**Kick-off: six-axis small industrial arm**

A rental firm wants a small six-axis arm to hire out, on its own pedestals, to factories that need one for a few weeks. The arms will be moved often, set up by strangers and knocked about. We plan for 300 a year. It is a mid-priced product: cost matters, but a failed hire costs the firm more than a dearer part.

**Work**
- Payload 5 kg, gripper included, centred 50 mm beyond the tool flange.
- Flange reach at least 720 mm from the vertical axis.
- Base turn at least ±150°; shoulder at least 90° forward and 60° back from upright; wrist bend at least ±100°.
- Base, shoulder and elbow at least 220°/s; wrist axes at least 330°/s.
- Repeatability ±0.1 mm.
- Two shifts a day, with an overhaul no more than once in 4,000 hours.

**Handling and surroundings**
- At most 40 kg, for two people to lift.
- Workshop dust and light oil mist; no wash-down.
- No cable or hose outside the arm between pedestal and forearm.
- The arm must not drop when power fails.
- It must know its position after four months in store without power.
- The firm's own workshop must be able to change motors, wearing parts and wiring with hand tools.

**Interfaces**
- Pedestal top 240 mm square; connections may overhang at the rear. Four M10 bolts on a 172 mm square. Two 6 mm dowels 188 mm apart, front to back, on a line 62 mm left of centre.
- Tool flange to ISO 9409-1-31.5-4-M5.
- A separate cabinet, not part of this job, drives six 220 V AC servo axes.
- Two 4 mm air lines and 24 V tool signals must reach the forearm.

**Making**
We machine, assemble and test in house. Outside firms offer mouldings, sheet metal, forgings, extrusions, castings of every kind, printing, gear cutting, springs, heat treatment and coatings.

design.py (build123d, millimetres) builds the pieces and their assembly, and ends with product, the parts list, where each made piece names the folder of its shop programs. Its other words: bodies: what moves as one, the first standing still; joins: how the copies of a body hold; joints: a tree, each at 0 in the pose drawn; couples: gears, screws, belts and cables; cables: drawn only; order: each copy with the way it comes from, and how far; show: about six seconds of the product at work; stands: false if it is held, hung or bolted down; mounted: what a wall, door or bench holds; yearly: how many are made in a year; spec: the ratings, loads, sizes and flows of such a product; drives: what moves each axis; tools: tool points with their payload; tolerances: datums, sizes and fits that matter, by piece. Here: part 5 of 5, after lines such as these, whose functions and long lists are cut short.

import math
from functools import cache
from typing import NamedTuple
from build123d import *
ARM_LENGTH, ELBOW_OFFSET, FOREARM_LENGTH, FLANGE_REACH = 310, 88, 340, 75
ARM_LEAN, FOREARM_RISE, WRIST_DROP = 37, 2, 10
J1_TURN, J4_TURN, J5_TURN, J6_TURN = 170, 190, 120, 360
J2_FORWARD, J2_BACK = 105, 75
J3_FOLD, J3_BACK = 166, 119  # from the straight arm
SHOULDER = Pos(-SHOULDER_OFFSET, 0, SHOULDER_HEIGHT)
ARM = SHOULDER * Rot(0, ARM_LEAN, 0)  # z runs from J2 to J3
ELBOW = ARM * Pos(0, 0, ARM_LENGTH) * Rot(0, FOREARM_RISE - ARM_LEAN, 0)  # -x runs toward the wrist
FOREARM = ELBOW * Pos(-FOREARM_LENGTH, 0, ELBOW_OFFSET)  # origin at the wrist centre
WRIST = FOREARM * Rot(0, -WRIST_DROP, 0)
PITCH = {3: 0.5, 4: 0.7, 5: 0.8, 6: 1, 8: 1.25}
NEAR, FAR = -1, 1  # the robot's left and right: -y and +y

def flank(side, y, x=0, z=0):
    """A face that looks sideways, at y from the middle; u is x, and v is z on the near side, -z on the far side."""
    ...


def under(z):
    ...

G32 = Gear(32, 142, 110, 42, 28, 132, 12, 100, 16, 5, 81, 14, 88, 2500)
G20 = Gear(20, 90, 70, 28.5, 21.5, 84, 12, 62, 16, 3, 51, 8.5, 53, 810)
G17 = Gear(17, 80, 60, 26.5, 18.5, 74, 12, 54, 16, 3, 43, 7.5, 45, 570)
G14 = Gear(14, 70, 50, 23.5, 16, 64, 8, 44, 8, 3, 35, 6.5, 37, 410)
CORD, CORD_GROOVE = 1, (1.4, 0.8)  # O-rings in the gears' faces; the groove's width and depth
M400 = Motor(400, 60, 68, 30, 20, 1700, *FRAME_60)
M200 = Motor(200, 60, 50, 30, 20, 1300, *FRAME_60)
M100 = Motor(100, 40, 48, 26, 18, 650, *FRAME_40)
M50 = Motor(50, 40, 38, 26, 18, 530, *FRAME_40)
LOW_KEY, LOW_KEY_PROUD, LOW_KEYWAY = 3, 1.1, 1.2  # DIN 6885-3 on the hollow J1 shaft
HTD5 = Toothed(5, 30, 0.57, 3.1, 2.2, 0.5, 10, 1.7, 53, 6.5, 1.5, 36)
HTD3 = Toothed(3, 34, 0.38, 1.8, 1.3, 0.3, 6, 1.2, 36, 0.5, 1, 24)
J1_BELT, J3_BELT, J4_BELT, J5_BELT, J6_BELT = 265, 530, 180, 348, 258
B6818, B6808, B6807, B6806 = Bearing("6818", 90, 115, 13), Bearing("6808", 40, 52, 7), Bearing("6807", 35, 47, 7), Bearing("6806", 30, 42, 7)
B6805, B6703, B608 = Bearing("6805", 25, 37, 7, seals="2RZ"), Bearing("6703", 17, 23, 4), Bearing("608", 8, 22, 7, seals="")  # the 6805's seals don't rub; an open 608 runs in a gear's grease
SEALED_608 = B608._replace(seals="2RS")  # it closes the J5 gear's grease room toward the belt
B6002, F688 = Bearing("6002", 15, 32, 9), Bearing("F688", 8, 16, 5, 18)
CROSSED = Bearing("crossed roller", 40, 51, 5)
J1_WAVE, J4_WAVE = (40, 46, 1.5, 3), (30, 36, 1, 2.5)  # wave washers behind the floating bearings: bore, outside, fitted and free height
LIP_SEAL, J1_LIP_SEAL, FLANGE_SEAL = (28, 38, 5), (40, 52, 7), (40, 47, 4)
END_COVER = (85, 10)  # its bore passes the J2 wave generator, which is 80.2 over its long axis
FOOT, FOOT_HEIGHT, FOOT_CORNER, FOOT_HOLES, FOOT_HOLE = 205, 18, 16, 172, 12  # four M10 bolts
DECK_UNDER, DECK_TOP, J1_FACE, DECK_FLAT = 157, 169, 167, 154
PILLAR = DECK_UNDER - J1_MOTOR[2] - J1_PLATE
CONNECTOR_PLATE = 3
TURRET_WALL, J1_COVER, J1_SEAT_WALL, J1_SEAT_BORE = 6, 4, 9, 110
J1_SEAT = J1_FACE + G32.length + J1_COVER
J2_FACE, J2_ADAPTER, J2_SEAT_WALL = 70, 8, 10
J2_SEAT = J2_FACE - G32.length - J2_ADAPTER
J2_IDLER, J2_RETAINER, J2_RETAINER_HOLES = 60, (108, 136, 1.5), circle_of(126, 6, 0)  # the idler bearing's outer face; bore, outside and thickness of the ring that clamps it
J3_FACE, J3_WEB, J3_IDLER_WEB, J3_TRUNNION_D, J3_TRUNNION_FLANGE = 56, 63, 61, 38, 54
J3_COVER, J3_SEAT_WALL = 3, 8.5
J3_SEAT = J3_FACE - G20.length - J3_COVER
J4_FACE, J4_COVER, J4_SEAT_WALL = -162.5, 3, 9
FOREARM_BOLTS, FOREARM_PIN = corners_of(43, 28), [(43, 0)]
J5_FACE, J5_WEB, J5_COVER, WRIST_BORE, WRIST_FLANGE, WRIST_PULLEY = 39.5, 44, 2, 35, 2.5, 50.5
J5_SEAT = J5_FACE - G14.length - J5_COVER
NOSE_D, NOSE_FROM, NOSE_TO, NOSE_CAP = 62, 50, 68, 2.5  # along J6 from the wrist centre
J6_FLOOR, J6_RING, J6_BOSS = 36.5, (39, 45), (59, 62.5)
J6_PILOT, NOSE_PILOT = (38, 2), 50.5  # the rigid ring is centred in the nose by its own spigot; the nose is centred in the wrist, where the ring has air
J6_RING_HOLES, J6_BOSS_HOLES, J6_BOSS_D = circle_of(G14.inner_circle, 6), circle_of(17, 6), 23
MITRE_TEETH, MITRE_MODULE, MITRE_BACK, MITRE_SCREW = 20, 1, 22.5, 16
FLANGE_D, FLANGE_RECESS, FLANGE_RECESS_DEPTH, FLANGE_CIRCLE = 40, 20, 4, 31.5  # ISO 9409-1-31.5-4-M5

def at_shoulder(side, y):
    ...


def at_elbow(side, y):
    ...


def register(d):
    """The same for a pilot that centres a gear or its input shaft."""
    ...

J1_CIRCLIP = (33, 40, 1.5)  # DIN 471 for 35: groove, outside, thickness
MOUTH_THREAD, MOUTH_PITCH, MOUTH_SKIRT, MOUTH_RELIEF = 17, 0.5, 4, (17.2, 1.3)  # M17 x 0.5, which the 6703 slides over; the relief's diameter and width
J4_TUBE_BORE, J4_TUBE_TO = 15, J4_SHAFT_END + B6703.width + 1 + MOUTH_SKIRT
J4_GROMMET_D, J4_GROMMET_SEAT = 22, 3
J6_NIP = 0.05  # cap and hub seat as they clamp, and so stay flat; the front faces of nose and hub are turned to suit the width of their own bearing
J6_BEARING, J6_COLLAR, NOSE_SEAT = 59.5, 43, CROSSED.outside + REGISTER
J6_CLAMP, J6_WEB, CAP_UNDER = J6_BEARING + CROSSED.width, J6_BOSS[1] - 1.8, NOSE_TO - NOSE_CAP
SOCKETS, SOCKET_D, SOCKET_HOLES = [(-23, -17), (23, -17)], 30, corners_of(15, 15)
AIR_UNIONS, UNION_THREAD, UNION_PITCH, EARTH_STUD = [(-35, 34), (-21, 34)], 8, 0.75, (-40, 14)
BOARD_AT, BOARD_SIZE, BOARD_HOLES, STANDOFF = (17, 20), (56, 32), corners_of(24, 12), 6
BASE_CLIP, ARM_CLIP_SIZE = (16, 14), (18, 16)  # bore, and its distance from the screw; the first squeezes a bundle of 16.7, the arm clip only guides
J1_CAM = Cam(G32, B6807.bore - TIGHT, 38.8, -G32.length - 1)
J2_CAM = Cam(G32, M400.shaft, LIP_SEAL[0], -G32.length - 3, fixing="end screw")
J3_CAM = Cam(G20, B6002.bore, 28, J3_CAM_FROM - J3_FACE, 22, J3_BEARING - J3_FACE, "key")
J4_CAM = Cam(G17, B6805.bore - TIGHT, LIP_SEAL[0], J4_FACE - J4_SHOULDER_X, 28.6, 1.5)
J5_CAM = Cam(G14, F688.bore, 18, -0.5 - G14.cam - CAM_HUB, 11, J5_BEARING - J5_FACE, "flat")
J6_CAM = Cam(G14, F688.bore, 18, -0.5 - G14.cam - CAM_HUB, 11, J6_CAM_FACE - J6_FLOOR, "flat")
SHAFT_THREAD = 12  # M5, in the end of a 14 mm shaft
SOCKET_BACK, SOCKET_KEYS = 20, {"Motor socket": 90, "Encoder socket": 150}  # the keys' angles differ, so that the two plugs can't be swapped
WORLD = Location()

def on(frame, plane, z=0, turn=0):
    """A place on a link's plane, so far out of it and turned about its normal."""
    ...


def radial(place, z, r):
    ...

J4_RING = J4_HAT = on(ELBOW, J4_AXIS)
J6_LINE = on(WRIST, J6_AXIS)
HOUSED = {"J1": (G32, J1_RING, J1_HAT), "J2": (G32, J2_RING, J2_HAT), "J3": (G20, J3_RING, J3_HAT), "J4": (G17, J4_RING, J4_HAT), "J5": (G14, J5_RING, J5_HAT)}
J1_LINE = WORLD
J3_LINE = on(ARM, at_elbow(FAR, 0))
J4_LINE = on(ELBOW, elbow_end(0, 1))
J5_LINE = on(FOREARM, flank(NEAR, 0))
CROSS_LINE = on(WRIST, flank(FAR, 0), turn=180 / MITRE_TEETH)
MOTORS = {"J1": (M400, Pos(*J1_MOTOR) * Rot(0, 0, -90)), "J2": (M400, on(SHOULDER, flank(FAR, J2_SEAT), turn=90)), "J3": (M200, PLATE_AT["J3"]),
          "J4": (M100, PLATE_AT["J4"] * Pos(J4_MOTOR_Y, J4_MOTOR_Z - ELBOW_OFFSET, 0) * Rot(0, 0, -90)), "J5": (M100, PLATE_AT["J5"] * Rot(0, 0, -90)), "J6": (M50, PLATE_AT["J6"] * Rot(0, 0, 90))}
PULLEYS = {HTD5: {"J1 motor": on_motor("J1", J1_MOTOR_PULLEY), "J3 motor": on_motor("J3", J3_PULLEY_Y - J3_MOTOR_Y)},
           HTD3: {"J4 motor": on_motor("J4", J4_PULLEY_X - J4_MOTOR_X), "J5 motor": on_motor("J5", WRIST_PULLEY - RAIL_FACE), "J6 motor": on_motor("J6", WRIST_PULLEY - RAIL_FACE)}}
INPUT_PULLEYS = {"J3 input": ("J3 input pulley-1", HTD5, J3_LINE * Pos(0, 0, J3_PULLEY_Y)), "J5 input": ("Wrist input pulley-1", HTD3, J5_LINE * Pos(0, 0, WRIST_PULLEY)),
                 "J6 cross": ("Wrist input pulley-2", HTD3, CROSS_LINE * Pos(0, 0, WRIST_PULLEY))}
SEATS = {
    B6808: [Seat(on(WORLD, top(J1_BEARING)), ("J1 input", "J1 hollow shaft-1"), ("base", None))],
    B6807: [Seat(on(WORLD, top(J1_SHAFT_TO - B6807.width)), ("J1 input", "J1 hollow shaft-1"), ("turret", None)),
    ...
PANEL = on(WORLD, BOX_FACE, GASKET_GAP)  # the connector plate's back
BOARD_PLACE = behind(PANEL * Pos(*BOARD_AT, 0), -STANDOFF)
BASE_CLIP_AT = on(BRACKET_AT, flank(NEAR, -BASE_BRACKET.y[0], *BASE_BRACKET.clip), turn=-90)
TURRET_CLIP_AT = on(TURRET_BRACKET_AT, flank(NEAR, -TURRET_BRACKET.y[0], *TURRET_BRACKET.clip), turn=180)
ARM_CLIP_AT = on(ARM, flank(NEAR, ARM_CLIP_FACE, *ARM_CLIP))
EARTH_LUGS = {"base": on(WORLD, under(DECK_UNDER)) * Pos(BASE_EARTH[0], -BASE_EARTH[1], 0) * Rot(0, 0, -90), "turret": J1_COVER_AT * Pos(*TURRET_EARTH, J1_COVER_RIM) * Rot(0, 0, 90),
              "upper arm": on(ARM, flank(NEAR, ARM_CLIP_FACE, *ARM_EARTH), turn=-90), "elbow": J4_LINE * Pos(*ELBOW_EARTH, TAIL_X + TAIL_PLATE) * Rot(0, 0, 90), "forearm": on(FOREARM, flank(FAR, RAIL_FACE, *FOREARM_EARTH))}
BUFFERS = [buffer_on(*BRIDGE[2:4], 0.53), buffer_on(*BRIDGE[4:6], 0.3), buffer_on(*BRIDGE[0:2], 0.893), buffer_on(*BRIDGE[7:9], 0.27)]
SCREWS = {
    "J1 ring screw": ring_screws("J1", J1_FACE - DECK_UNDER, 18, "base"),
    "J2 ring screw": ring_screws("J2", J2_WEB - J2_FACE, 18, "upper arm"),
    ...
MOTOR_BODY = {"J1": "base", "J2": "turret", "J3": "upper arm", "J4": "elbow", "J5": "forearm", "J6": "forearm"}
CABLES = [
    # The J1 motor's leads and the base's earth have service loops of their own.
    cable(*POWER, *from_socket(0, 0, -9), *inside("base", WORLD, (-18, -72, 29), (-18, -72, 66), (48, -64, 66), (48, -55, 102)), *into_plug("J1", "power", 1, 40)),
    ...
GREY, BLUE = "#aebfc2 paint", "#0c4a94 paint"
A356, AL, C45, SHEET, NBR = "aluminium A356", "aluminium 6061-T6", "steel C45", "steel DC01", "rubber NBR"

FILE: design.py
MADE = {
    "Base": (A356, BLUE),
    **dict.fromkeys(["Turret", "Upper arm", "Elbow housing", "Forearm", "Wrist body", "Left shoulder cover", "Right shoulder cover", "Elbow cover", "Belt cover", "Rear cap", "Forearm cover"], (A356, GREY)),
    **dict.fromkeys(["Shoulder gasket", "Elbow gasket", "Belt gasket", "Forearm gasket", "Cap gasket", "Connector gasket", "Bottom gasket"], (NBR, "black rubber")),
    **dict.fromkeys(["J1 gear cover", "J2 motor adapter", "J3 gear cover", "J3 cartridge", "J4 gear cover", "J4 tail plate", "J5 gear cover", "J5 cartridge", "J6 cross housing",
                     "Pulley flange 5M", "Pulley flange 3M"], (AL, "aluminium")),
    **dict.fromkeys(["J1 hollow pulley", "J4 hollow pulley", "J3 input pulley", "Wrist input pulley", "Pulley 5M", "Pulley 3M"], (AL, "anodised aluminium")),
    **dict.fromkeys(["J1 hollow shaft", "J2 sleeve", "J3 trunnion", "J3 input shaft", "J4 hollow shaft", "J4 guide tube", "J5 input shaft", "J6 cross shaft", "J6 pinion shaft",
                     "Nose", "Nose cap", "J6 output hub", "Tool flange"], (C45, "blackened steel")),
    **dict.fromkeys(["J1 motor plate", "J3 motor plate", "J4 motor plate", "Wrist motor plate"], ("mild steel S235", "zinc steel")),
    **dict.fromkeys(["Harness bracket", "Turret bracket", "Pulley guard", "Bearing retainer", "J2 bearing retainer", "J3 bearing retainer"], (SHEET, "zinc steel")),
    "J4 plate": (C45, "nickel steel"),
    "Bottom plate": ("aluminium 5052-H32", "aluminium"),
    "Connector plate": ("aluminium 5052-H32", BLUE),
    "Oval plate": ("aluminium 5052-H32", GREY),
    **dict.fromkeys(["J1 guide tube", "J4 tube mouth"], ("acetal (POM)", "white plastic")),
    **dict.fromkeys(["J2 harness duct", "J2 harness clamp", "J2 harness liner"], ("ASA", "black plastic")),
    "Battery board": ("FR4", "green plastic"),
}
RATIOS = {"J1": 80, "J2": 120, "J3": 100, "J4": 80, "J5": 80, "J6": 50}
GEARS = {**{joint: g for joint, (g, _, _) in HOUSED.items()}, "J6": G14}
CAMS = {"J1": J1_CAM, "J2": J2_CAM, "J3": J3_CAM, "J4": J4_CAM, "J5": J5_CAM, "J6": J6_CAM}
BELTS = {"J1": (HTD5, J1_BELT), "J3": (HTD5, J3_BELT), "J4": (HTD3, J4_BELT), "J5": (HTD3, J5_BELT), "J6": (HTD3, J6_BELT)}
J6_SET_GRAMS, BRAKE_TORQUE = 90, {60: 1.3, 40: 0.32}


def bought(name, material, finish, grams=None, **more):
    return {"bought": name, "material": material, "finish": finish, **({"grams": round(grams, 1)} if grams else {}), **more}


def thread(d, start, end, male=False, pitch=None):
    return {"male": male, "d": d, "pitch": pitch or PITCH[d], "from": [round(c, 3) for c in start], "to": [round(c, 3) for c in end]}


def gear_pieces(joint):
    g, cam, housed = GEARS[joint], CAMS[joint], joint in HOUSED
    name = f"strain wave reducer size {g.size}, {RATIOS[joint]}:1, " + "high-torque series, " * (joint == "J3") + ("hat type with crossed roller bearing" if housed else "cup type component set")
    name += ", wave generator with Oldham coupling" * cam.floats
    grams = g.grams if housed else J6_SET_GRAMS
    tapped = {"threads": [thread(g.screw, (*at, 0), (*at, -10)) for at in g.inner_holes]} if housed else {}
    locked = {} if cam.fixing in ("press", "end screw") else {"threads": [thread(3, (cam.hub / 2, 0, cam.screw_z), (cam.bore / 2, 0, cam.screw_z))]}
    return {f"{joint} flexspline": bought(name, "steel", "steel", grams * (0.45 if housed else 0.2)), f"{joint} rigid ring": bought(name, "steel", "steel", grams * 0.42, **tapped),
            f"{joint} wave generator": bought(name, "steel", "steel", grams * (0.13 if housed else 0.38), **locked)}


def motor_pieces(m):
    name = f"AC servo motor {m.watts} W 220 V, {m.frame} mm frame, with 24 V brake of {BRAKE_TORQUE[m.frame]} N m and 17-bit absolute encoder"
    parts = {"Stator": ("steel", "black paint", 0.55), "Rotor": ("steel", "steel", 0.18), "Encoder": ("PBT-GF30", "black plastic", 0.07), "Brake": ("steel", "black paint", 0.2)}
    pieces = {f"{part} {m.watts} W": bought(name, material, finish, m.grams * share) for part, (material, finish, share) in parts.items()}
    if m.frame == 60:
        pieces[f"Rotor {m.watts} W"]["threads"] = [thread(5, (0, 0, m.shaft_length), (0, 0, m.shaft_length - SHAFT_THREAD))]
    return pieces


def bearing_name(b):
    return {CROSSED: "Flange bearing", SEALED_608: "Sealed bearing 608"}.get(b, f"Bearing {b.name}")


def bearing_pieces(b):
    kind = "crossed roller bearing" if b == CROSSED else f"{'flanged ' if b.flange else ''}ball bearing {b.name}-{b.seals}{' C3' * (b == B6818)},"
    name = f"BEARING {b.name}" if b == B608 else f"{kind} {b.bore} x {b.outside} x {b.width}"
    grams = 0.0047 * math.pi / 4 * (b.outside ** 2 - b.bore ** 2) * b.width
    return {f"{bearing_name(b)} {part} ring": bought(name, "bearing steel 100Cr6", "steel", grams * share) for part, share in (("inner", 0.35), ("outer", 0.65))}


def spacer_threads(d, length, stud):
    return [thread(d, (0, 0, 0), (0, 0, min(length - 1, 2 * d))), thread(d, (0, 0, length), (0, 0, length + stud), True)]


PIECES = {
    **{name: {"folder": name.lower().replace(" ", "_"), "material": material, "finish": finish} for name, (material, finish) in MADE.items()},
    **{name: piece for joint in GEARS for name, piece in gear_pieces(joint).items()},
    **{name: piece for m in (M400, M200, M100, M50) for name, piece in motor_pieces(m).items()},
    **{name: piece for b in SEATS for name, piece in bearing_pieces(b).items()},
    **{f"{joint} belt": bought(f"timing belt HTD {length}-{t.pitch}M-{t.width}", "rubber CR", "black rubber") for joint, (t, length) in BELTS.items()},
    **{f"{where} O-ring {g.size}": {"bought": f"ORING {bore}x{CORD}"} for g in (G32, G20, G17, G14) for where, bore in (("Face", g.face_ring), ("Brim", g.brim_ring))},
    **{name: {"bought": f"{s.standard} M{s.d}x{s.length}", "finish": "blackened steel"} for name, s in SCREWS.items()},
    "Mitre gear": bought(f"hardened mitre gear, module {MITRE_MODULE}, {MITRE_TEETH} teeth, bore 8", "steel", "steel", 18, threads=[thread(3, (8, 0, MITRE_SCREW), (4, 0, MITRE_SCREW))]),
    "J1 face seal": bought("self-adhesive soft wool felt strip 4.3 x 2, 0.18 g/cm3, laid as a ring and oiled", "felt", "black felt"),
    **{f"{joint} lip seal": bought("radial shaft seal {} x {} x {}".format(*size), NBR, "black rubber") for joint, size in (("J2", LIP_SEAL), ("J4", LIP_SEAL), ("J6", FLANGE_SEAL))},
    "J1 lip seal": bought("radial shaft seal {} x {} x {}, FKM".format(*J1_LIP_SEAL), "rubber FKM", "brown rubber"),
    "J2 end cover": bought("rubber-coated gearbox end cover {} x {}".format(*END_COVER), NBR, "black rubber", 55),
    **{name: bought("wave spring washer for a bearing, {} x {}, fitted {} high, free {}".format(*size), "spring steel", "steel", 2) for name, size in (("J1 wave washer", J1_WAVE), ("J4 wave washer", J4_WAVE))},
    "Earth lug": bought("toothed ring terminal M4, tinned, for two cores of 1.5 mm2", "phosphor bronze", "nickel steel", 1),
    "Retaining ring": bought(f"retaining ring DIN 471 {B6807.bore} x {J1_CIRCLIP[2]}", "spring steel", "steel", flexible=True),
    "J1 key": bought(f"low parallel key DIN 6885-3 A 5 x {LOW_KEY} x 12", C45, "steel"),
    "Key": bought("parallel key DIN 6885 A 5 x 5 x 12", C45, "steel"),
    "Dowel": {"bought": "ISO2338 4x12"},
    "Nut": {"bought": "ISO4032 M4"},
    "Motor pillar": bought(f"hexagon spacer M5 x {PILLAR}, male-female", "steel", "zinc steel", threads=spacer_threads(5, PILLAR, 8)),
    "Board standoff": bought(f"hexagon spacer M3 x {STANDOFF}, male-female", "brass", "brass", threads=spacer_threads(3, STANDOFF, CONNECTOR_PLATE)),
    **{name: bought(f"push-pull panel socket, 40 poles, 250 V 10 A, keyed at {key} degrees", "aluminium", "black paint", 45, threads=[thread(3, (*at, 0), (*at, -3)) for at in SOCKET_HOLES])
       for name, key in SOCKET_KEYS.items()},
    "Union nut": bought("lock nut M8 x 0.75 for a bulkhead union", "brass", "nickel steel", threads=[thread(UNION_THREAD, (0, 0, 0), (0, 0, 3), pitch=UNION_PITCH)]),
    "J4 grommet": bought(f"split cable grommet for a {J4_GROMMET_D} mm bore", NBR, "black rubber"),
    "Cable tie": bought("cable tie 3.6 x 140", "PA6", "black plastic", flexible=True),
    "Air union": bought("push-in bulkhead union for 4 mm tube, M8 x 0.75", "brass", "nickel steel", threads=[thread(UNION_THREAD, (0, 0, 0), (0, 0, -12), True, UNION_PITCH)]),
    "Air elbow": bought("push-in swivel elbow for 4 mm tube, M5, with thread sealant", "brass", "nickel steel", threads=[thread(5, (0, 0, 0), (0, 0, 4), True)]),
    "Tool outlet": bought("keyed 12-pole panel socket with dust cap, 30 V 1 A", "PA6-GF30", "black plastic", 22),
    "Cell holder": bought("board holder for a half-AA cell", "PA6", "black plastic", 3),
    "Cell": bought("lithium thionyl chloride cell ER14250, 3.6 V 1.2 Ah", "steel", "purple plastic", 10),
    **dict.fromkeys(["Base clip", "Turret clip"], bought(f"cushioned P-clip {BASE_CLIP[0]} mm", "steel", "zinc steel", 8)),
    "Arm clip": bought(f"cushioned P-clip {ARM_CLIP_SIZE[0]} mm", "steel", "zinc steel", 7),
    "Tie mount": bought("self-adhesive cable tie mount 25 x 25", "PA6", "#c9cdc2 plastic"),
    "Buffer": bought("self-adhesive rubber pad 40 x 10 x 3", NBR, "black rubber"),
}
PIECES["J2 harness liner"]["flexible"] = True  # it is curled to pass the 120 mm opening behind the J2 gear, which strains it by 0.3%
PIECES["J4 guide tube"]["threads"] = [thread(MOUTH_THREAD, (0, 0, J4_TUBE_TO), (0, 0, J4_TUBE_TO - MOUTH_SKIRT), True, MOUTH_PITCH)]
PIECES["J4 tube mouth"]["threads"] = [thread(MOUTH_THREAD, (0, 0, -MOUTH_SKIRT), (0, 0, -MOUTH_RELIEF[1]), False, MOUTH_PITCH)]


def copies(name, count=None):
    return [f"{name}-{k + 1}" for k in range(count or len(SCREWS[name].places))]


def one(*names):
    return [f"{name}-1" for name in names]


def motor_copy(joint, part):
    m = MOTORS[joint][0]
    return f"{part} {m.watts} W-{[j for j in MOTORS if MOTORS[j][0] == m].index(joint) + 1}"


def motor_case(joint):
    return [motor_copy(joint, part) for part in ("Stator", "Encoder", "Brake")]


def pulley_copies(body):
    """A shaft's pulley and its pressed flange."""
    t = HTD5 if body in PULLEYS[HTD5] else HTD3
    return [f"{part} {t.pitch}M-{list(PULLEYS[t]).index(body) + 1}" for part in ("Pulley", "Pulley flange")]


def bearing(b, k=1):
    return [f"{bearing_name(b)} {part} ring-{k}" for part in ("inner", "outer")]


def seal_copy(joint, where):
    g = GEARS[joint]
    return f"{where} O-ring {g.size}-{[j for j in HOUSED if GEARS[j] == g].index(joint) + 1}"


LUG_COPY = dict(zip(EARTH_LUGS, copies("Earth lug", len(EARTH_LUGS))))
RING_SEATS = [(ring_copy, *seat) for b in SEATS for k, s in enumerate(SEATS[b], 1) for ring_copy, seat in zip(bearing(b, k), (s.inner, s.outer))]
BODIES = {
    "base": [*one("Base", "J1 rigid ring"), seal_copy("J1", "Face")],
    "turret": [*one("Turret", "J1 flexspline", "J1 gear cover", "J1 guide tube", "J1 wave washer", "J2 flexspline", "J2 motor adapter", "J2 lip seal", "J2 bearing retainer", "J2 harness liner", "Turret bracket", "Turret clip",
                    "Oval plate", "Tie mount"), "Nut-3", seal_copy("J1", "Brim"), seal_copy("J2", "Brim")],
    "upper arm": [*one("Upper arm", "Left shoulder cover", "Right shoulder cover", "Elbow cover", "Belt cover", "Elbow gasket", "Belt gasket", "J2 rigid ring", "J2 end cover", "J2 sleeve", "J2 harness duct", "J2 harness clamp",
                       "J3 rigid ring", "J3 trunnion", "J3 cartridge", "J3 bearing retainer", "J3 motor plate", "J3 belt", "Arm clip"), *copies("Shoulder gasket", 2), *copies("Buffer", len(BUFFERS)), seal_copy("J2", "Face"), seal_copy("J3", "Face")],
    "elbow": [*one("Elbow housing", "Rear cap", "Cap gasket", "J3 flexspline", "J3 gear cover", "J4 flexspline", "J4 gear cover", "J4 lip seal", "J4 tail plate", "J4 wave washer", "J4 motor plate", "Pulley guard", "J4 belt", "Cable tie"), *copies("Dowel", 2),
              seal_copy("J3", "Brim"), seal_copy("J4", "Brim")],
    "forearm": [*one("Forearm", "J4 plate", "J4 rigid ring", "J4 guide tube", "J4 tube mouth", "J4 grommet", "J5 rigid ring", "J5 cartridge", "J6 cross housing", "J5 belt", "J6 belt", "Tool outlet"), "Dowel-3", "Bearing retainer-2",
                *[c for name in ("Forearm cover", "Forearm gasket", "Wrist motor plate", "Air elbow") for c in copies(name, 2)], seal_copy("J4", "Face"), seal_copy("J5", "Face")],
    "wrist": [*one("Wrist body", "J5 flexspline", "J5 gear cover", "J6 rigid ring", "Bearing retainer", "Nose", "Nose cap", "J6 lip seal"), seal_copy("J5", "Brim")],
    "flange": one("Tool flange", "J6 flexspline", "J6 output hub"),
    "J1 input": one("J1 hollow shaft", "J1 wave generator", "J1 hollow pulley", "J1 key", "Retaining ring"),
    "J3 input": [*one("J3 input shaft", "J3 wave generator"), *copies("Key", 2)],
    "J4 input": one("J4 hollow shaft", "J4 wave generator", "J4 hollow pulley"),
    "J5 input": one("J5 input shaft", "J5 wave generator"),
    "J6 input": [*one("J6 pinion shaft", "J6 wave generator"), "Mitre gear-2"],
    "J6 cross": one("J6 cross shaft", "Mitre gear"),
    **{f"{joint} motor": [motor_copy(joint, "Rotor")] for joint in MOTORS},
}
for body, more in [("J2 motor", one("J2 wave generator")), *[(MOTOR_BODY[joint], motor_case(joint)) for joint in MOTORS], *[(body, pulley_copies(body)) for t in PULLEYS for body in PULLEYS[t]],
                   *[(body, [wheel]) for body, (wheel, _, _) in INPUT_PULLEYS.items()], *[(body, [lug]) for body, lug in LUG_COPY.items()],
                   *[(body, [ring_copy]) for ring_copy, body, _ in RING_SEATS], *[(s.body, copies(name)) for name, s in SCREWS.items()]]:
    BODIES[body] += more


def way(place, sign=1):
    """A place's z, as a direction."""
    return [round(sign * c, 6) for c in Plane(place).z_dir]


def hinge(name, on_body, moves, place, sign=1, travel=None):
    return {"name": name, "type": "hinge", "on": on_body, "moves": moves, "at": [round(c, 4) for c in place.position], "axis": way(place, sign), **({"range": travel} if travel else {})}


J3_POSE = 90 + ARM_LEAN - FOREARM_RISE  # from the straight arm
JOINTS = [
    hinge("J1", "base", "turret", Pos(0, 0, J1_FACE), 1, [-J1_TURN, J1_TURN]),
    hinge("J2", "turret", "upper arm", on(SHOULDER, flank(NEAR, 0)), 1, [ARM_LEAN - J2_BACK, ARM_LEAN + J2_FORWARD]),
    hinge("J3", "upper arm", "elbow", J3_LINE, -1, [-J3_BACK - J3_POSE, J3_FOLD - J3_POSE]),
    hinge("J4", "elbow", "forearm", J4_RING, 1, [-J4_TURN, J4_TURN]),
    hinge("J5", "forearm", "wrist", J5_LINE, 1, [-J5_TURN - WRIST_DROP, J5_TURN - WRIST_DROP]),
    hinge("J6", "wrist", "flange", J6_LINE, 1, [-J6_TURN, J6_TURN]),
    hinge("J1 input", "base", "J1 input", Pos(0, 0, J1_FACE)),
    hinge("J3 input", "upper arm", "J3 input", J3_LINE, -1),
    hinge("J4 input", "elbow", "J4 input", J4_RING),
    hinge("J5 input", "forearm", "J5 input", J5_LINE),
    hinge("J6 input", "wrist", "J6 input", J6_LINE),
    hinge("J6 cross", "wrist", "J6 cross", CROSS_LINE),
    *[hinge(f"{joint} motor", MOTOR_BODY[joint], f"{joint} motor", at, -1 if joint in ("J2", "J3", "J4") else 1) for joint, (_, at) in MOTORS.items()],
]
# With the rigid ring fixed the flexspline turns backward; with the flexspline fixed the ring turns forward, one tooth pair slower.
DRIVEN_PULLEY = {"J1": ("J1 input", "J1 hollow pulley-1"), "J4": ("J4 input", "J4 hollow pulley-1"), **{body[:2]: (body, wheel) for body, (wheel, _, _) in INPUT_PULLEYS.items()}}
COUPLES = [
    *[{"follows": "J2 motor" if joint == "J2" else f"{joint} input", "drive": joint, "ratio": ratio + 1 if joint in ("J2", "J4") else -ratio,
       "between": one(f"{joint} wave generator", f"{joint} {'rigid ring' if joint in ('J2', 'J4') else 'flexspline'}"), "unit": True} for joint, ratio in RATIOS.items()],
    {"follows": "J6 cross", "drive": "J6 input", "ratio": -1, "between": copies("Mitre gear", 2)},
    *[{"follows": f"{joint} motor", "drive": body, "between": [pulley_copies(f"{joint} motor")[0], wheel], "belt": f"{joint} belt-1"} for joint, (body, wheel) in DRIVEN_PULLEY.items()],
]
JOINS = [
    *[[ring_copy, seat, "press"] for ring_copy, _, seat in RING_SEATS if seat],  # the ground 8 mm shafts are drawn size on size in their rings
    *[[*pulley_copies(body), "press"] for t in PULLEYS for body in PULLEYS[t]],
    *[[*one(*pair), "press"] for pair in (("J1 wave generator", "J1 hollow shaft"), ("J4 wave generator", "J4 hollow shaft"), ("J4 grommet", "J4 plate"),
                                          ("J1 lip seal", "Base"), ("J2 lip seal", "J2 motor adapter"), ("J4 lip seal", "J4 gear cover"), ("J6 lip seal", "Nose cap"), ("J2 end cover", "Upper arm"))],
    *[[pin, "Elbow housing-1", "press"] for pin in copies("Dowel", 2)], ["Dowel-3", "J4 plate-1", "press"],
    *[[pad, "Upper arm-1", "glue"] for pad in copies("Buffer", len(BUFFERS))], [*one("Tie mount", "Oval plate"), "glue"], [*one("J1 face seal", "Base"), "glue"], [*one("J2 harness liner", "Turret"), "glue"],
    [*one("J4 guide tube", "J4 plate"), "glue"],  # retaining compound: a press would yield its thin wall
    [*one("Cable tie", "Pulley guard"), "tie"], [*one("Cell holder", "Battery board"), "solder"], [*one("Cell", "Cell holder"), "snap"],
]


# ---------------------------------------------------------------- order of assembly
def put(what, place=None, travel=0):
    """Along a place's z; with a negative travel, from its other side."""
    step = {"put": [what] if isinstance(what, str) else what}
    return {**step, "from": way(place, math.copysign(1, travel)), "travel": abs(travel)} if place else step


def fasten(name):
    s = SCREWS[name]
    return put(copies(name), s.places[0], s.length + 3)


def moved(what, frame, *moves):
    """Several straight moves in a link's frame, from its place outward."""
    return {**put(what), "path": [[round(c, 4) for c in (frame * Pos(*move)).position - frame.position] for move in moves]}


def group(name, *steps):
    return {"group": name, "steps": list(steps)}


def gear(joint):
    """A housed gear with its O-rings."""
    _, at, _ = HOUSED[joint]
    return [put(one(f"{joint} flexspline", f"{joint} rigid ring")), put(seal_copy(joint, "Brim"), at, -10), put(seal_copy(joint, "Face"), at, 10)]


def pulley_on(body):
    if body in INPUT_PULLEYS:
        wheel, _, at = INPUT_PULLEYS[body]
        return [put(wheel, at, 30), fasten(f"{body} set screw, thread lock")]
    at = {**PULLEYS[HTD5], **PULLEYS[HTD3]}[body]
    wheel, flange = pulley_copies(body)
    return [group(f"{body} pulley", put(wheel), put(flange, at, 10)), put(f"@{body} pulley", at, 30), fasten(f"{body} set screw, thread lock")]


def earth(body, travel=6):
    return [put(LUG_COPY[body], EARTH_LUGS[body], travel), fasten(f"{body.capitalize()} earth screw")]


def motor_on_plate(joint, plate):
    return group(f"{joint} motor unit", put([*motor_case(joint), motor_copy(joint, "Rotor")]), put(plate, MOTORS[joint][1], 35), fasten(f"{joint} motor screw"), *pulley_on(f"{joint} motor"))


def belt_on(joint):  # endless: looped round the motor's pulley and slid over the open end of the other, while the motor's plate is loose
    return {"put": [f"{joint} belt-1"], "in_place": "wound"}


def clip_on(bracket, clip, at, nut):
    return group(bracket.lower(), put(f"{bracket}-1"), put(f"{clip}-1", at, 10), fasten(f"{clip} screw"), put(nut, at, -10))


def close(gasket_copy, cover, name):
    at = SCREWS[name].places[0]
    return [put(gasket_copy, at, 30), put(cover, at, 50), fasten(name)]


UP, FARWARD = WORLD, J3_LINE
ORDER = [  # the harness is drawn in joint by joint, and its grommet, clips, clamp and tie are closed on it
    put("Base-1"), put("J1 lip seal-1", UP, -170), put("J1 face seal-1", UP, 15), fasten("Stop screw"),
    clip_on("Turret bracket", "Turret clip", TURRET_CLIP_AT, "Nut-3"),
    group("J1 gear", *gear("J1"),
          group("J1 shaft", put("J1 hollow shaft-1"), put("J1 wave generator-1", UP, 50), put(bearing(B6808), UP, -40), put("J1 key-1", radial(J1_LINE, 0, 0), 6)), put("@J1 shaft", UP, -55),
          put(bearing(B6807), UP, 15), put("J1 wave washer-1", UP, 10), put("J1 gear cover-1", UP, 20), put("J1 guide tube-1", UP, 110), fasten("Guide tube screw"),
          put("@turret bracket", UP, 10), fasten("Turret bracket screw"), *earth("turret")),
    group("J2 gear", *gear("J2")),
    group("J2 adapter", put("J2 motor adapter-1"), put("J2 lip seal-1", FARWARD, 10)),
    group("turret", put("Turret-1"), put("@J1 gear", UP, -85), fasten("J1 hat screw"), {"put": ["J2 harness liner-1"], "in_place": "opened"},
          put("@J2 adapter", FARWARD, 70), put("@J2 gear", FARWARD, 45), fasten("J2 hat screw"), put(bearing(B6818), FARWARD, -50), put("J2 bearing retainer-1", FARWARD, -30), fasten("J2 retainer screw"),
          put("Oval plate-1", FARWARD, -10), fasten("Oval plate screw"), put("Tie mount-1", FARWARD, -10)),
    put("@turret", UP, 70), fasten("J1 ring screw"), put("J1 hollow pulley-1", UP, -170), {"put": ["Retaining ring-1"], "in_place": "opened"},
    put(copies("Motor pillar", 4), UP, -20), *earth("base"),
    motor_on_plate("J1", "J1 motor plate-1"), moved("@J1 motor unit", WORLD, (0, 0, -4), (4, 0, 0), (0, 0, -31), (25, 0, 0), (0, 0, -135)), belt_on("J1"), fasten("J1 plate screw"),
    clip_on("Harness bracket", "Base clip", BASE_CLIP_AT, "Nut-1"), put("@harness bracket", UP, -170), fasten("Bracket screw"),
    group("upper arm", put("Upper arm-1"), *[put(pad, at, 8) for pad, at in zip(copies("Buffer", len(BUFFERS)), BUFFERS)]),
    moved("@upper arm", ARM, (0, 3.5, 0), (0, 0, 200)), fasten("J2 ring screw"), put("J2 sleeve-1", FARWARD, -60), fasten("Sleeve screw"),
    put([*motor_case("J2"), motor_copy("J2", "Rotor")], FARWARD, -165), put(copies("J2 motor screw"), FARWARD, -140),
    put("J2 harness duct-1", FARWARD, -110), fasten("Duct screw"), put("J2 harness clamp-1", FARWARD, -55), fasten("Clamp screw"),  # the band is coiled in the liner before the motor goes in; the duct slides in under its end
    put("J2 wave generator-1", FARWARD, 85), put(copies("J2 cam screw, thread lock"), FARWARD, 65), put("J2 end cover-1", FARWARD, 40),
    group("J4 gear", *gear("J4"), group("J4 cover", put("J4 gear cover-1"), put("J4 lip seal-1", J4_LINE, 10)), put("@J4 cover", J4_LINE, 15),
          group("J4 shaft", put("J4 hollow shaft-1"), put("J4 wave generator-1", J4_LINE, -50), put(bearing(B6805), J4_LINE, -15)), put("@J4 shaft", J4_LINE, -230), put(bearing(B6805, 2), J4_LINE, 45)),
    motor_on_plate("J4", "J4 motor plate-1"),
    group("J3 gear", *gear("J3")),
    group("J4 output", put("J4 plate-1"), put("J4 guide tube-1", J4_LINE, 25), put("J4 grommet-1", J4_LINE, -10), put("Dowel-3", J4_LINE, -15)),
    group("J4 tail", put("J4 tail plate-1"), put("J4 wave washer-1", J4_LINE, -15), *earth("elbow")),
    group("J4 pulley", put("J4 hollow pulley-1"), put(bearing(B6703), J4_LINE, 10)),
    group("elbow", put("Elbow housing-1"), moved("@J4 tail", ELBOW, (0.5, 0, 0), (0, 0, 2.5), (40, 0, 0)), put(copies("Dowel", 2), J4_LINE, 45), fasten("Tail plate screw"),
          put("@J4 gear", J4_LINE, -230), fasten("J4 hat screw"), put("@J4 output", J4_LINE, -250), fasten("J4 ring screw"),
          put("J3 gear cover-1", FARWARD, 40), put("@J3 gear", FARWARD, 40), fasten("J3 hat screw"), put(bearing(B6807, 2), FARWARD, -20)),
    moved("@elbow", ARM, (0, -4, 0), (0, 0, 160)), put("J3 trunnion-1", FARWARD, -60), fasten("Trunnion screw"),
    group("J3 cartridge", put("J3 cartridge-1"), put(bearing(B6002), FARWARD, 15), put("J3 bearing retainer-1", FARWARD, 10), fasten("J3 retainer screw"), put("J3 input shaft-1", FARWARD, -65),
          put(copies("Key", 2), radial(J3_LINE, 0, 0), 8), put("J3 wave generator-1", FARWARD, -40), fasten("J3 cam set screw, thread lock"), put(bearing(B608, 3), FARWARD, -15), *pulley_on("J3 input")),
    put("@J3 cartridge", FARWARD, 75), fasten("J3 ring screw"),
    motor_on_plate("J3", "J3 motor plate-1"), put("@J3 motor unit", FARWARD, 150), belt_on("J3"), fasten("J3 plate screw"),
    put("Arm clip-1", ARM_CLIP_AT, 4), fasten("Arm clip screw"), *earth("upper arm"),
    moved("@J4 motor unit", ELBOW, (0, 0, -5.5), (140, 0, 0)), belt_on("J4"), put("@J4 pulley", J4_LINE, 40), fasten("J4 input set screw, thread lock"), fasten("J4 plate screw"),
    put("J4 tube mouth-1", J4_LINE, 10), put("Pulley guard-1", J4_LINE, 45), fasten("Guard screw"), {"put": ["Cable tie-1"], "in_place": "tied"},
    group("nose", put("Nose-1"), group("flange", put("J6 output hub-1"), put(bearing(CROSSED), J6_LINE, 10), put("Tool flange-1", J6_LINE, 10), fasten("Hub screw, thread lock"),
                                       put("J6 flexspline-1", J6_LINE, -15), fasten("J6 cup screw, thread lock")),
          put("@flange", J6_LINE, 35), put("J6 rigid ring-1", J6_LINE, -15), fasten("J6 ring screw")),
    group("nose cap", put("Nose cap-1"), put("J6 lip seal-1", J6_LINE, 8)),
    group("J5 gear", *gear("J5")),
    group("J6 pinion", put("J6 pinion shaft-1"), put("J6 wave generator-1", J6_LINE, 25), fasten("J6 cam set screw, thread lock")),
    group("wrist", put("Wrist body-1"), put(bearing(B608), J6_LINE, 35), put(bearing(B608, 2), J6_LINE, 30), put("Bearing retainer-1", J6_LINE, 20), fasten("Retainer screw"),
          moved("Mitre gear-2", WRIST, (7, 0, 0), (0, 50, 0)), put("@J6 pinion", J6_LINE, 50), fasten("Pinion set screw, thread lock"),
          put("@nose", J6_LINE, 25), put("@nose cap", J6_LINE, 15), fasten("Nose screw"), put("J5 gear cover-1", J5_LINE, 30), put("@J5 gear", J5_LINE, 30), fasten("J5 hat screw"), put(bearing(B6806), FARWARD, 15)),
    group("J5 cartridge", put("J5 cartridge-1"), put(bearing(SEALED_608), J5_LINE, 12), put("Bearing retainer-2", J5_LINE, 10), fasten("J5 retainer screw"), put("J5 input shaft-1", J5_LINE, 45),
          put("J5 wave generator-1", J5_LINE, -30), fasten("J5 cam set screw, thread lock"), put(bearing(B608, 4), J5_LINE, -12), *pulley_on("J5 input")),
    group("J6 cross drive", put("J6 cross shaft-1"), put(bearing(F688), FARWARD, -25), put("J6 cross housing-1", FARWARD, 40), put(bearing(F688, 2), FARWARD, 20),
          put("Mitre gear-1", FARWARD, -20), fasten("Cross gear set screw, thread lock"), *pulley_on("J6 cross")),
    motor_on_plate("J5", "Wrist motor plate-1"), motor_on_plate("J6", "Wrist motor plate-2"),
    put("Forearm-1", J4_RING, 30), *[moved(bolt, FOREARM, (-19, 0, 0), (0, math.copysign(25, y), 0)) for bolt, (y, _) in zip(copies("Forearm bolt"), FOREARM_BOLTS)], *earth("forearm"),
    *[moved(elbow, FOREARM, (0, 0, -25), (0, side * 55, 0)) for elbow, side in zip(copies("Air elbow", 2), (NEAR, FAR))], put("Tool outlet-1", FOREARM, 15), fasten("Outlet screw"),
    moved("@wrist", FOREARM, (0, 3, 0), (-100, 0, 0)), put("@J5 cartridge", J5_LINE, 55), fasten("J5 ring screw"), put("@J6 cross drive", FARWARD, 55), fasten("Cross housing screw"),
    put("@J5 motor unit", J5_LINE, 120), belt_on("J5"), fasten("J5 plate screw"), put("@J6 motor unit", FARWARD, 115), belt_on("J6"), fasten("J6 plate screw"),
    group("board", put("Battery board-1"), put("Cell holder-1", BOARD_PLACE, 10), put("Cell-1", BOARD_PLACE, 20)),
    group("panel", put("Connector plate-1"), put(one(*SOCKET_KEYS), PANEL, -15), fasten("Socket screw"), put(copies("Air union", 2), PANEL, 15), put(copies("Union nut", 2), PANEL, -15),
          fasten("Earth stud"), put("Earth lug-6", PANEL, -15), put("Nut-2", PANEL, -15),
          put(copies("Board standoff", 4), PANEL, -10), put("@board", BOARD_PLACE, 15), fasten("Board screw")),
    *close("Connector gasket-1", "@panel", "Connector plate screw"), *close("Bottom gasket-1", "Bottom plate-1", "Bottom screw"),
    *close("Shoulder gasket-1", "Left shoulder cover-1", "Left shoulder screw"), *close("Shoulder gasket-2", "Right shoulder cover-1", "Right shoulder screw"),
    *close("Elbow gasket-1", "Elbow cover-1", "Elbow cover screw"), *close("Belt gasket-1", "Belt cover-1", "Belt cover screw"), *close("Cap gasket-1", "Rear cap-1", "Rear cap screw"), fasten("Chin screw"),
    *close("Forearm gasket-1", "Forearm cover-1", "Left forearm screw"), *close("Forearm gasket-2", "Forearm cover-2", "Right forearm screw"), fasten("Tool screw"),
]

# At each joint: rated and peak torque, the lesser of what the gear bears and the motor gives through it, and top speed.
# J1: the size 32 gear bears 118 and 304; the motor gives 1.27 and 3.8 N m x 80 x 0.75. Its crossed roller bearing takes a tilt of 580 N m, and J2's peak puts under 400 on it.
# J2: the size 32 gear bears 137 and 353; the motor gives 1.27 and 3.8 N m x 121 x 0.75. J3: the high-torque size 20 bears 52 and 107; the motor gives 0.64 x 100 x 0.75.
# Stretched out under 5 kg, 50 mm off the flange, J2 holds 96 N m and J3 41. J6's brake holds 16 N m.
DRIVES = {"J1": (76, 228, 300), "J2": (115, 345, 250), "J3": (48, 107, 300), "J4": (18, 43, 375), "J5": (7.8, 23, 375), "J6": (5.4, 16, 600)}

# What centres a wave generator in its gear: a plane across the axis, the diameter, how far along it lies, and its band.
CLOSE_FITS = {
    "J1 hollow shaft": [(Plane.XY, B6807.journal, J1_FACE + 5, "js6")],
    "J1 gear cover": [(Plane.XY, 2 * register(G32.outer), J1_COVER / 2, "h6")],
    "J3 gear cover": [(Plane.XY, 2 * register(G20.outer), J3_COVER / 2, "h6")],
    "J5 gear cover": [(Plane.XY, 2 * register(G14.outer), J5_COVER / 2, "h6")],
    "J4 hollow shaft": [(Plane.XY, B6805.journal, J4_FACE + 5, "js6")],
    "J2 motor adapter": [(Plane.XY, 2 * register(G32.outer), J2_ADAPTER / 2, "h6"), (Plane.XY, M400.spigot, J2_ADAPTER - 2, "H7")],
    "J3 cartridge": [(Plane.XY, 2 * register(G20.cup), -2, "h6")],
    "J5 cartridge": [(Plane.XY, 2 * register(WRIST_BORE), -2, "h6")],
    "Nose": [(Plane.XY, 2 * register(NOSE_PILOT), NOSE_FROM - 2, "h6"), (Plane.XY, J6_PILOT[0], J6_RING[1] + 1, "H6"), (Plane.XY, NOSE_SEAT, J6_BEARING + 2, "H6")],
    "J6 output hub": [(Plane.XY, 2 * register(CROSSED.bore), J6_BEARING + 2, "h6")],
    "Turret": [(under(J1_SEAT), G32.outer, J1_COVER, "H7"), (at_shoulder(FAR, J2_SEAT), G32.outer, J2_ADAPTER, "H7"), (at_shoulder(NEAR, J2_IDLER), B6818.housing, -B6818.width / 2, "H7")],
    "Upper arm": [(at_elbow(FAR, J3_WEB), G20.cup, -3, "H7")],
    "Elbow housing": [(flank(FAR, J3_SEAT), G20.outer, J3_COVER, "H6")],
    "Forearm": [(flank(NEAR, J5_WEB), WRIST_BORE, -2, "H7")],
    "Wrist body": [(flank(NEAR, J5_SEAT), G14.outer, J5_COVER, "H6")],
}
# The faces that set the nip on the flange's bearing: a radius and z on each, and their band either way.
NIP_FACES = {"Nose": [(NOSE_SEAT / 2 - 1, J6_BEARING), (NOSE_D / 2 - 0.5, CAP_UNDER - J6_NIP)], "Nose cap": [(NOSE_D / 2 - 0.5, CAP_UNDER)], "J6 output hub": [(J6_BOSS_D / 2 + 1, J6_CLAMP - J6_NIP)]}
NIP_BAND = 0.015
TOLERANCES = {name: {"features": [*[{"at": [round(c, 3) for c in place.from_local_coords((d / 2, 0, z))], "size": band} for place, d, z, band in CLOSE_FITS.get(name, [])],
                                  *[{"at": [round(r, 3), 0, round(z, 3)], "place": NIP_BAND} for r, z in NIP_FACES.get(name, [])]]} for name in {**CLOSE_FITS, **NIP_FACES}}

product = {
    "name": "Six-axis industrial robot arm",
    "yearly": 300,
    "pieces": PIECES,
    "bodies": BODIES,
    "joins": JOINS,
    "joints": JOINTS,
    "couples": COUPLES,
    "drives": [{"joint": joint, "by": [motor_copy(joint, "Stator"), motor_copy(joint, "Rotor")], "rated": rated, "peak": peak, "speed": speed, "brake": True,
                **({"with": "J5"} if joint == "J6" else {})} for joint, (rated, peak, speed) in DRIVES.items()],

    "tools": [{"on": "Tool flange-1", "at": [round(c, 2) for c in (J6_LINE * Pos(0, 0, FLANGE_REACH)).position], "payload_kg": 5}],
    # The cabinet, which is left out, feeds the two panel sockets. Its stop button opens the contactors of the motor and brake rails.
    # Motor rail: 310 V DC link from 220 V, 2 kVA. One amplifier an axis: J1, J2 2.8 A (8.4 A peak), J3 1.6 A (4.8 A), J4, J5 1.1 A (3.3 A), J6 0.7 A (2.1 A).
    #   Socket 1, an orange cable to each stator's plug: U, V, W and earth, 0.5 mm2 to J1, J2 and J3 and 0.2 mm2 to the rest, and the brake pair.
    # Brake rail: 24 V, 2 A, one relay output an axis; J1 to J3 0.3 A, J4 to J6 0.25 A. A black pair goes on from the stator's plug to the brake's.
    # Encoder rail: 5 V, 0.15 A from each amplifier, and its RS-485 input. Socket 2, a green cable to each encoder: 5 V, data and back-up pairs.
    # Back-up rail: 3.6 V, 0.3 mA from the battery board's cell; a black pair to socket 2, where the six back-up pairs meet.
    # Tool rail: 24 V, 1 A, with eight signals of the cabinet's I/O. Socket 2, a green cable to the tool outlet. Two blue air tubes, 7 bar, run beside it.
    # Earth: a yellow lead of 1.5 mm2 from socket 1 to the base, and on from link to link across J1 to J4. It ends in a toothed lug under a screw of its own, on a machined seat
    #   that is masked from paint. Another bonds the connector plate. The wrist holds nothing electric.
    # The harness is gripped by the base clip, the turret clip, the clamp in the J2 duct, the tie on the pulley guard and the J4 grommet, and is laid untwisted at the middle of each range.
    #   Its free lengths: 275 mm for J1's +-170 degrees, the coil for J2, 420 mm for J3's +-143 and 330 mm for J4's +-190.
    # Zeros: J1 with the tab's machined face on the stop screw; J2 and J3 with a gauge pin under the left covers; J4 with the air pad parallel to the elbow's pads;
    #   J5 with the flange's face square to the air pad; J6 with its pin hole at 45 degrees to it.
    "cables": CABLES,
    "order": ORDER,
    "show": [{"move": {"J1": 50, "J2": 70, "J3": -35, "J5": 45}, "seconds": 1.3},
             {"move": {"J2": 88, "J3": -42, "J5": 34, "J6": 90}, "seconds": 0.7},
             {"move": {"J2": 45, "J3": -25, "J5": 20}, "seconds": 0.7},
             {"move": {"J1": -125, "J4": 90, "J5": -70, "J6": -120}, "seconds": 1.4},
             {"move": {"J2": 80, "J3": -40, "J4": 0, "J5": 40, "J6": -270}, "seconds": 0.9},
             {"move": dict.fromkeys(DRIVES, 0), "seconds": 1.4}],
    "tolerances": TOLERANCES,
    "stands": False,
    "mounted": ["Base-1"],
    "spec": {"grams": 30000,
             "mates": [["Tool flange-1", f"PCD {FLANGE_CIRCLE}"], ["Base-1", f"holes {FOOT_HOLES}"]]},
}
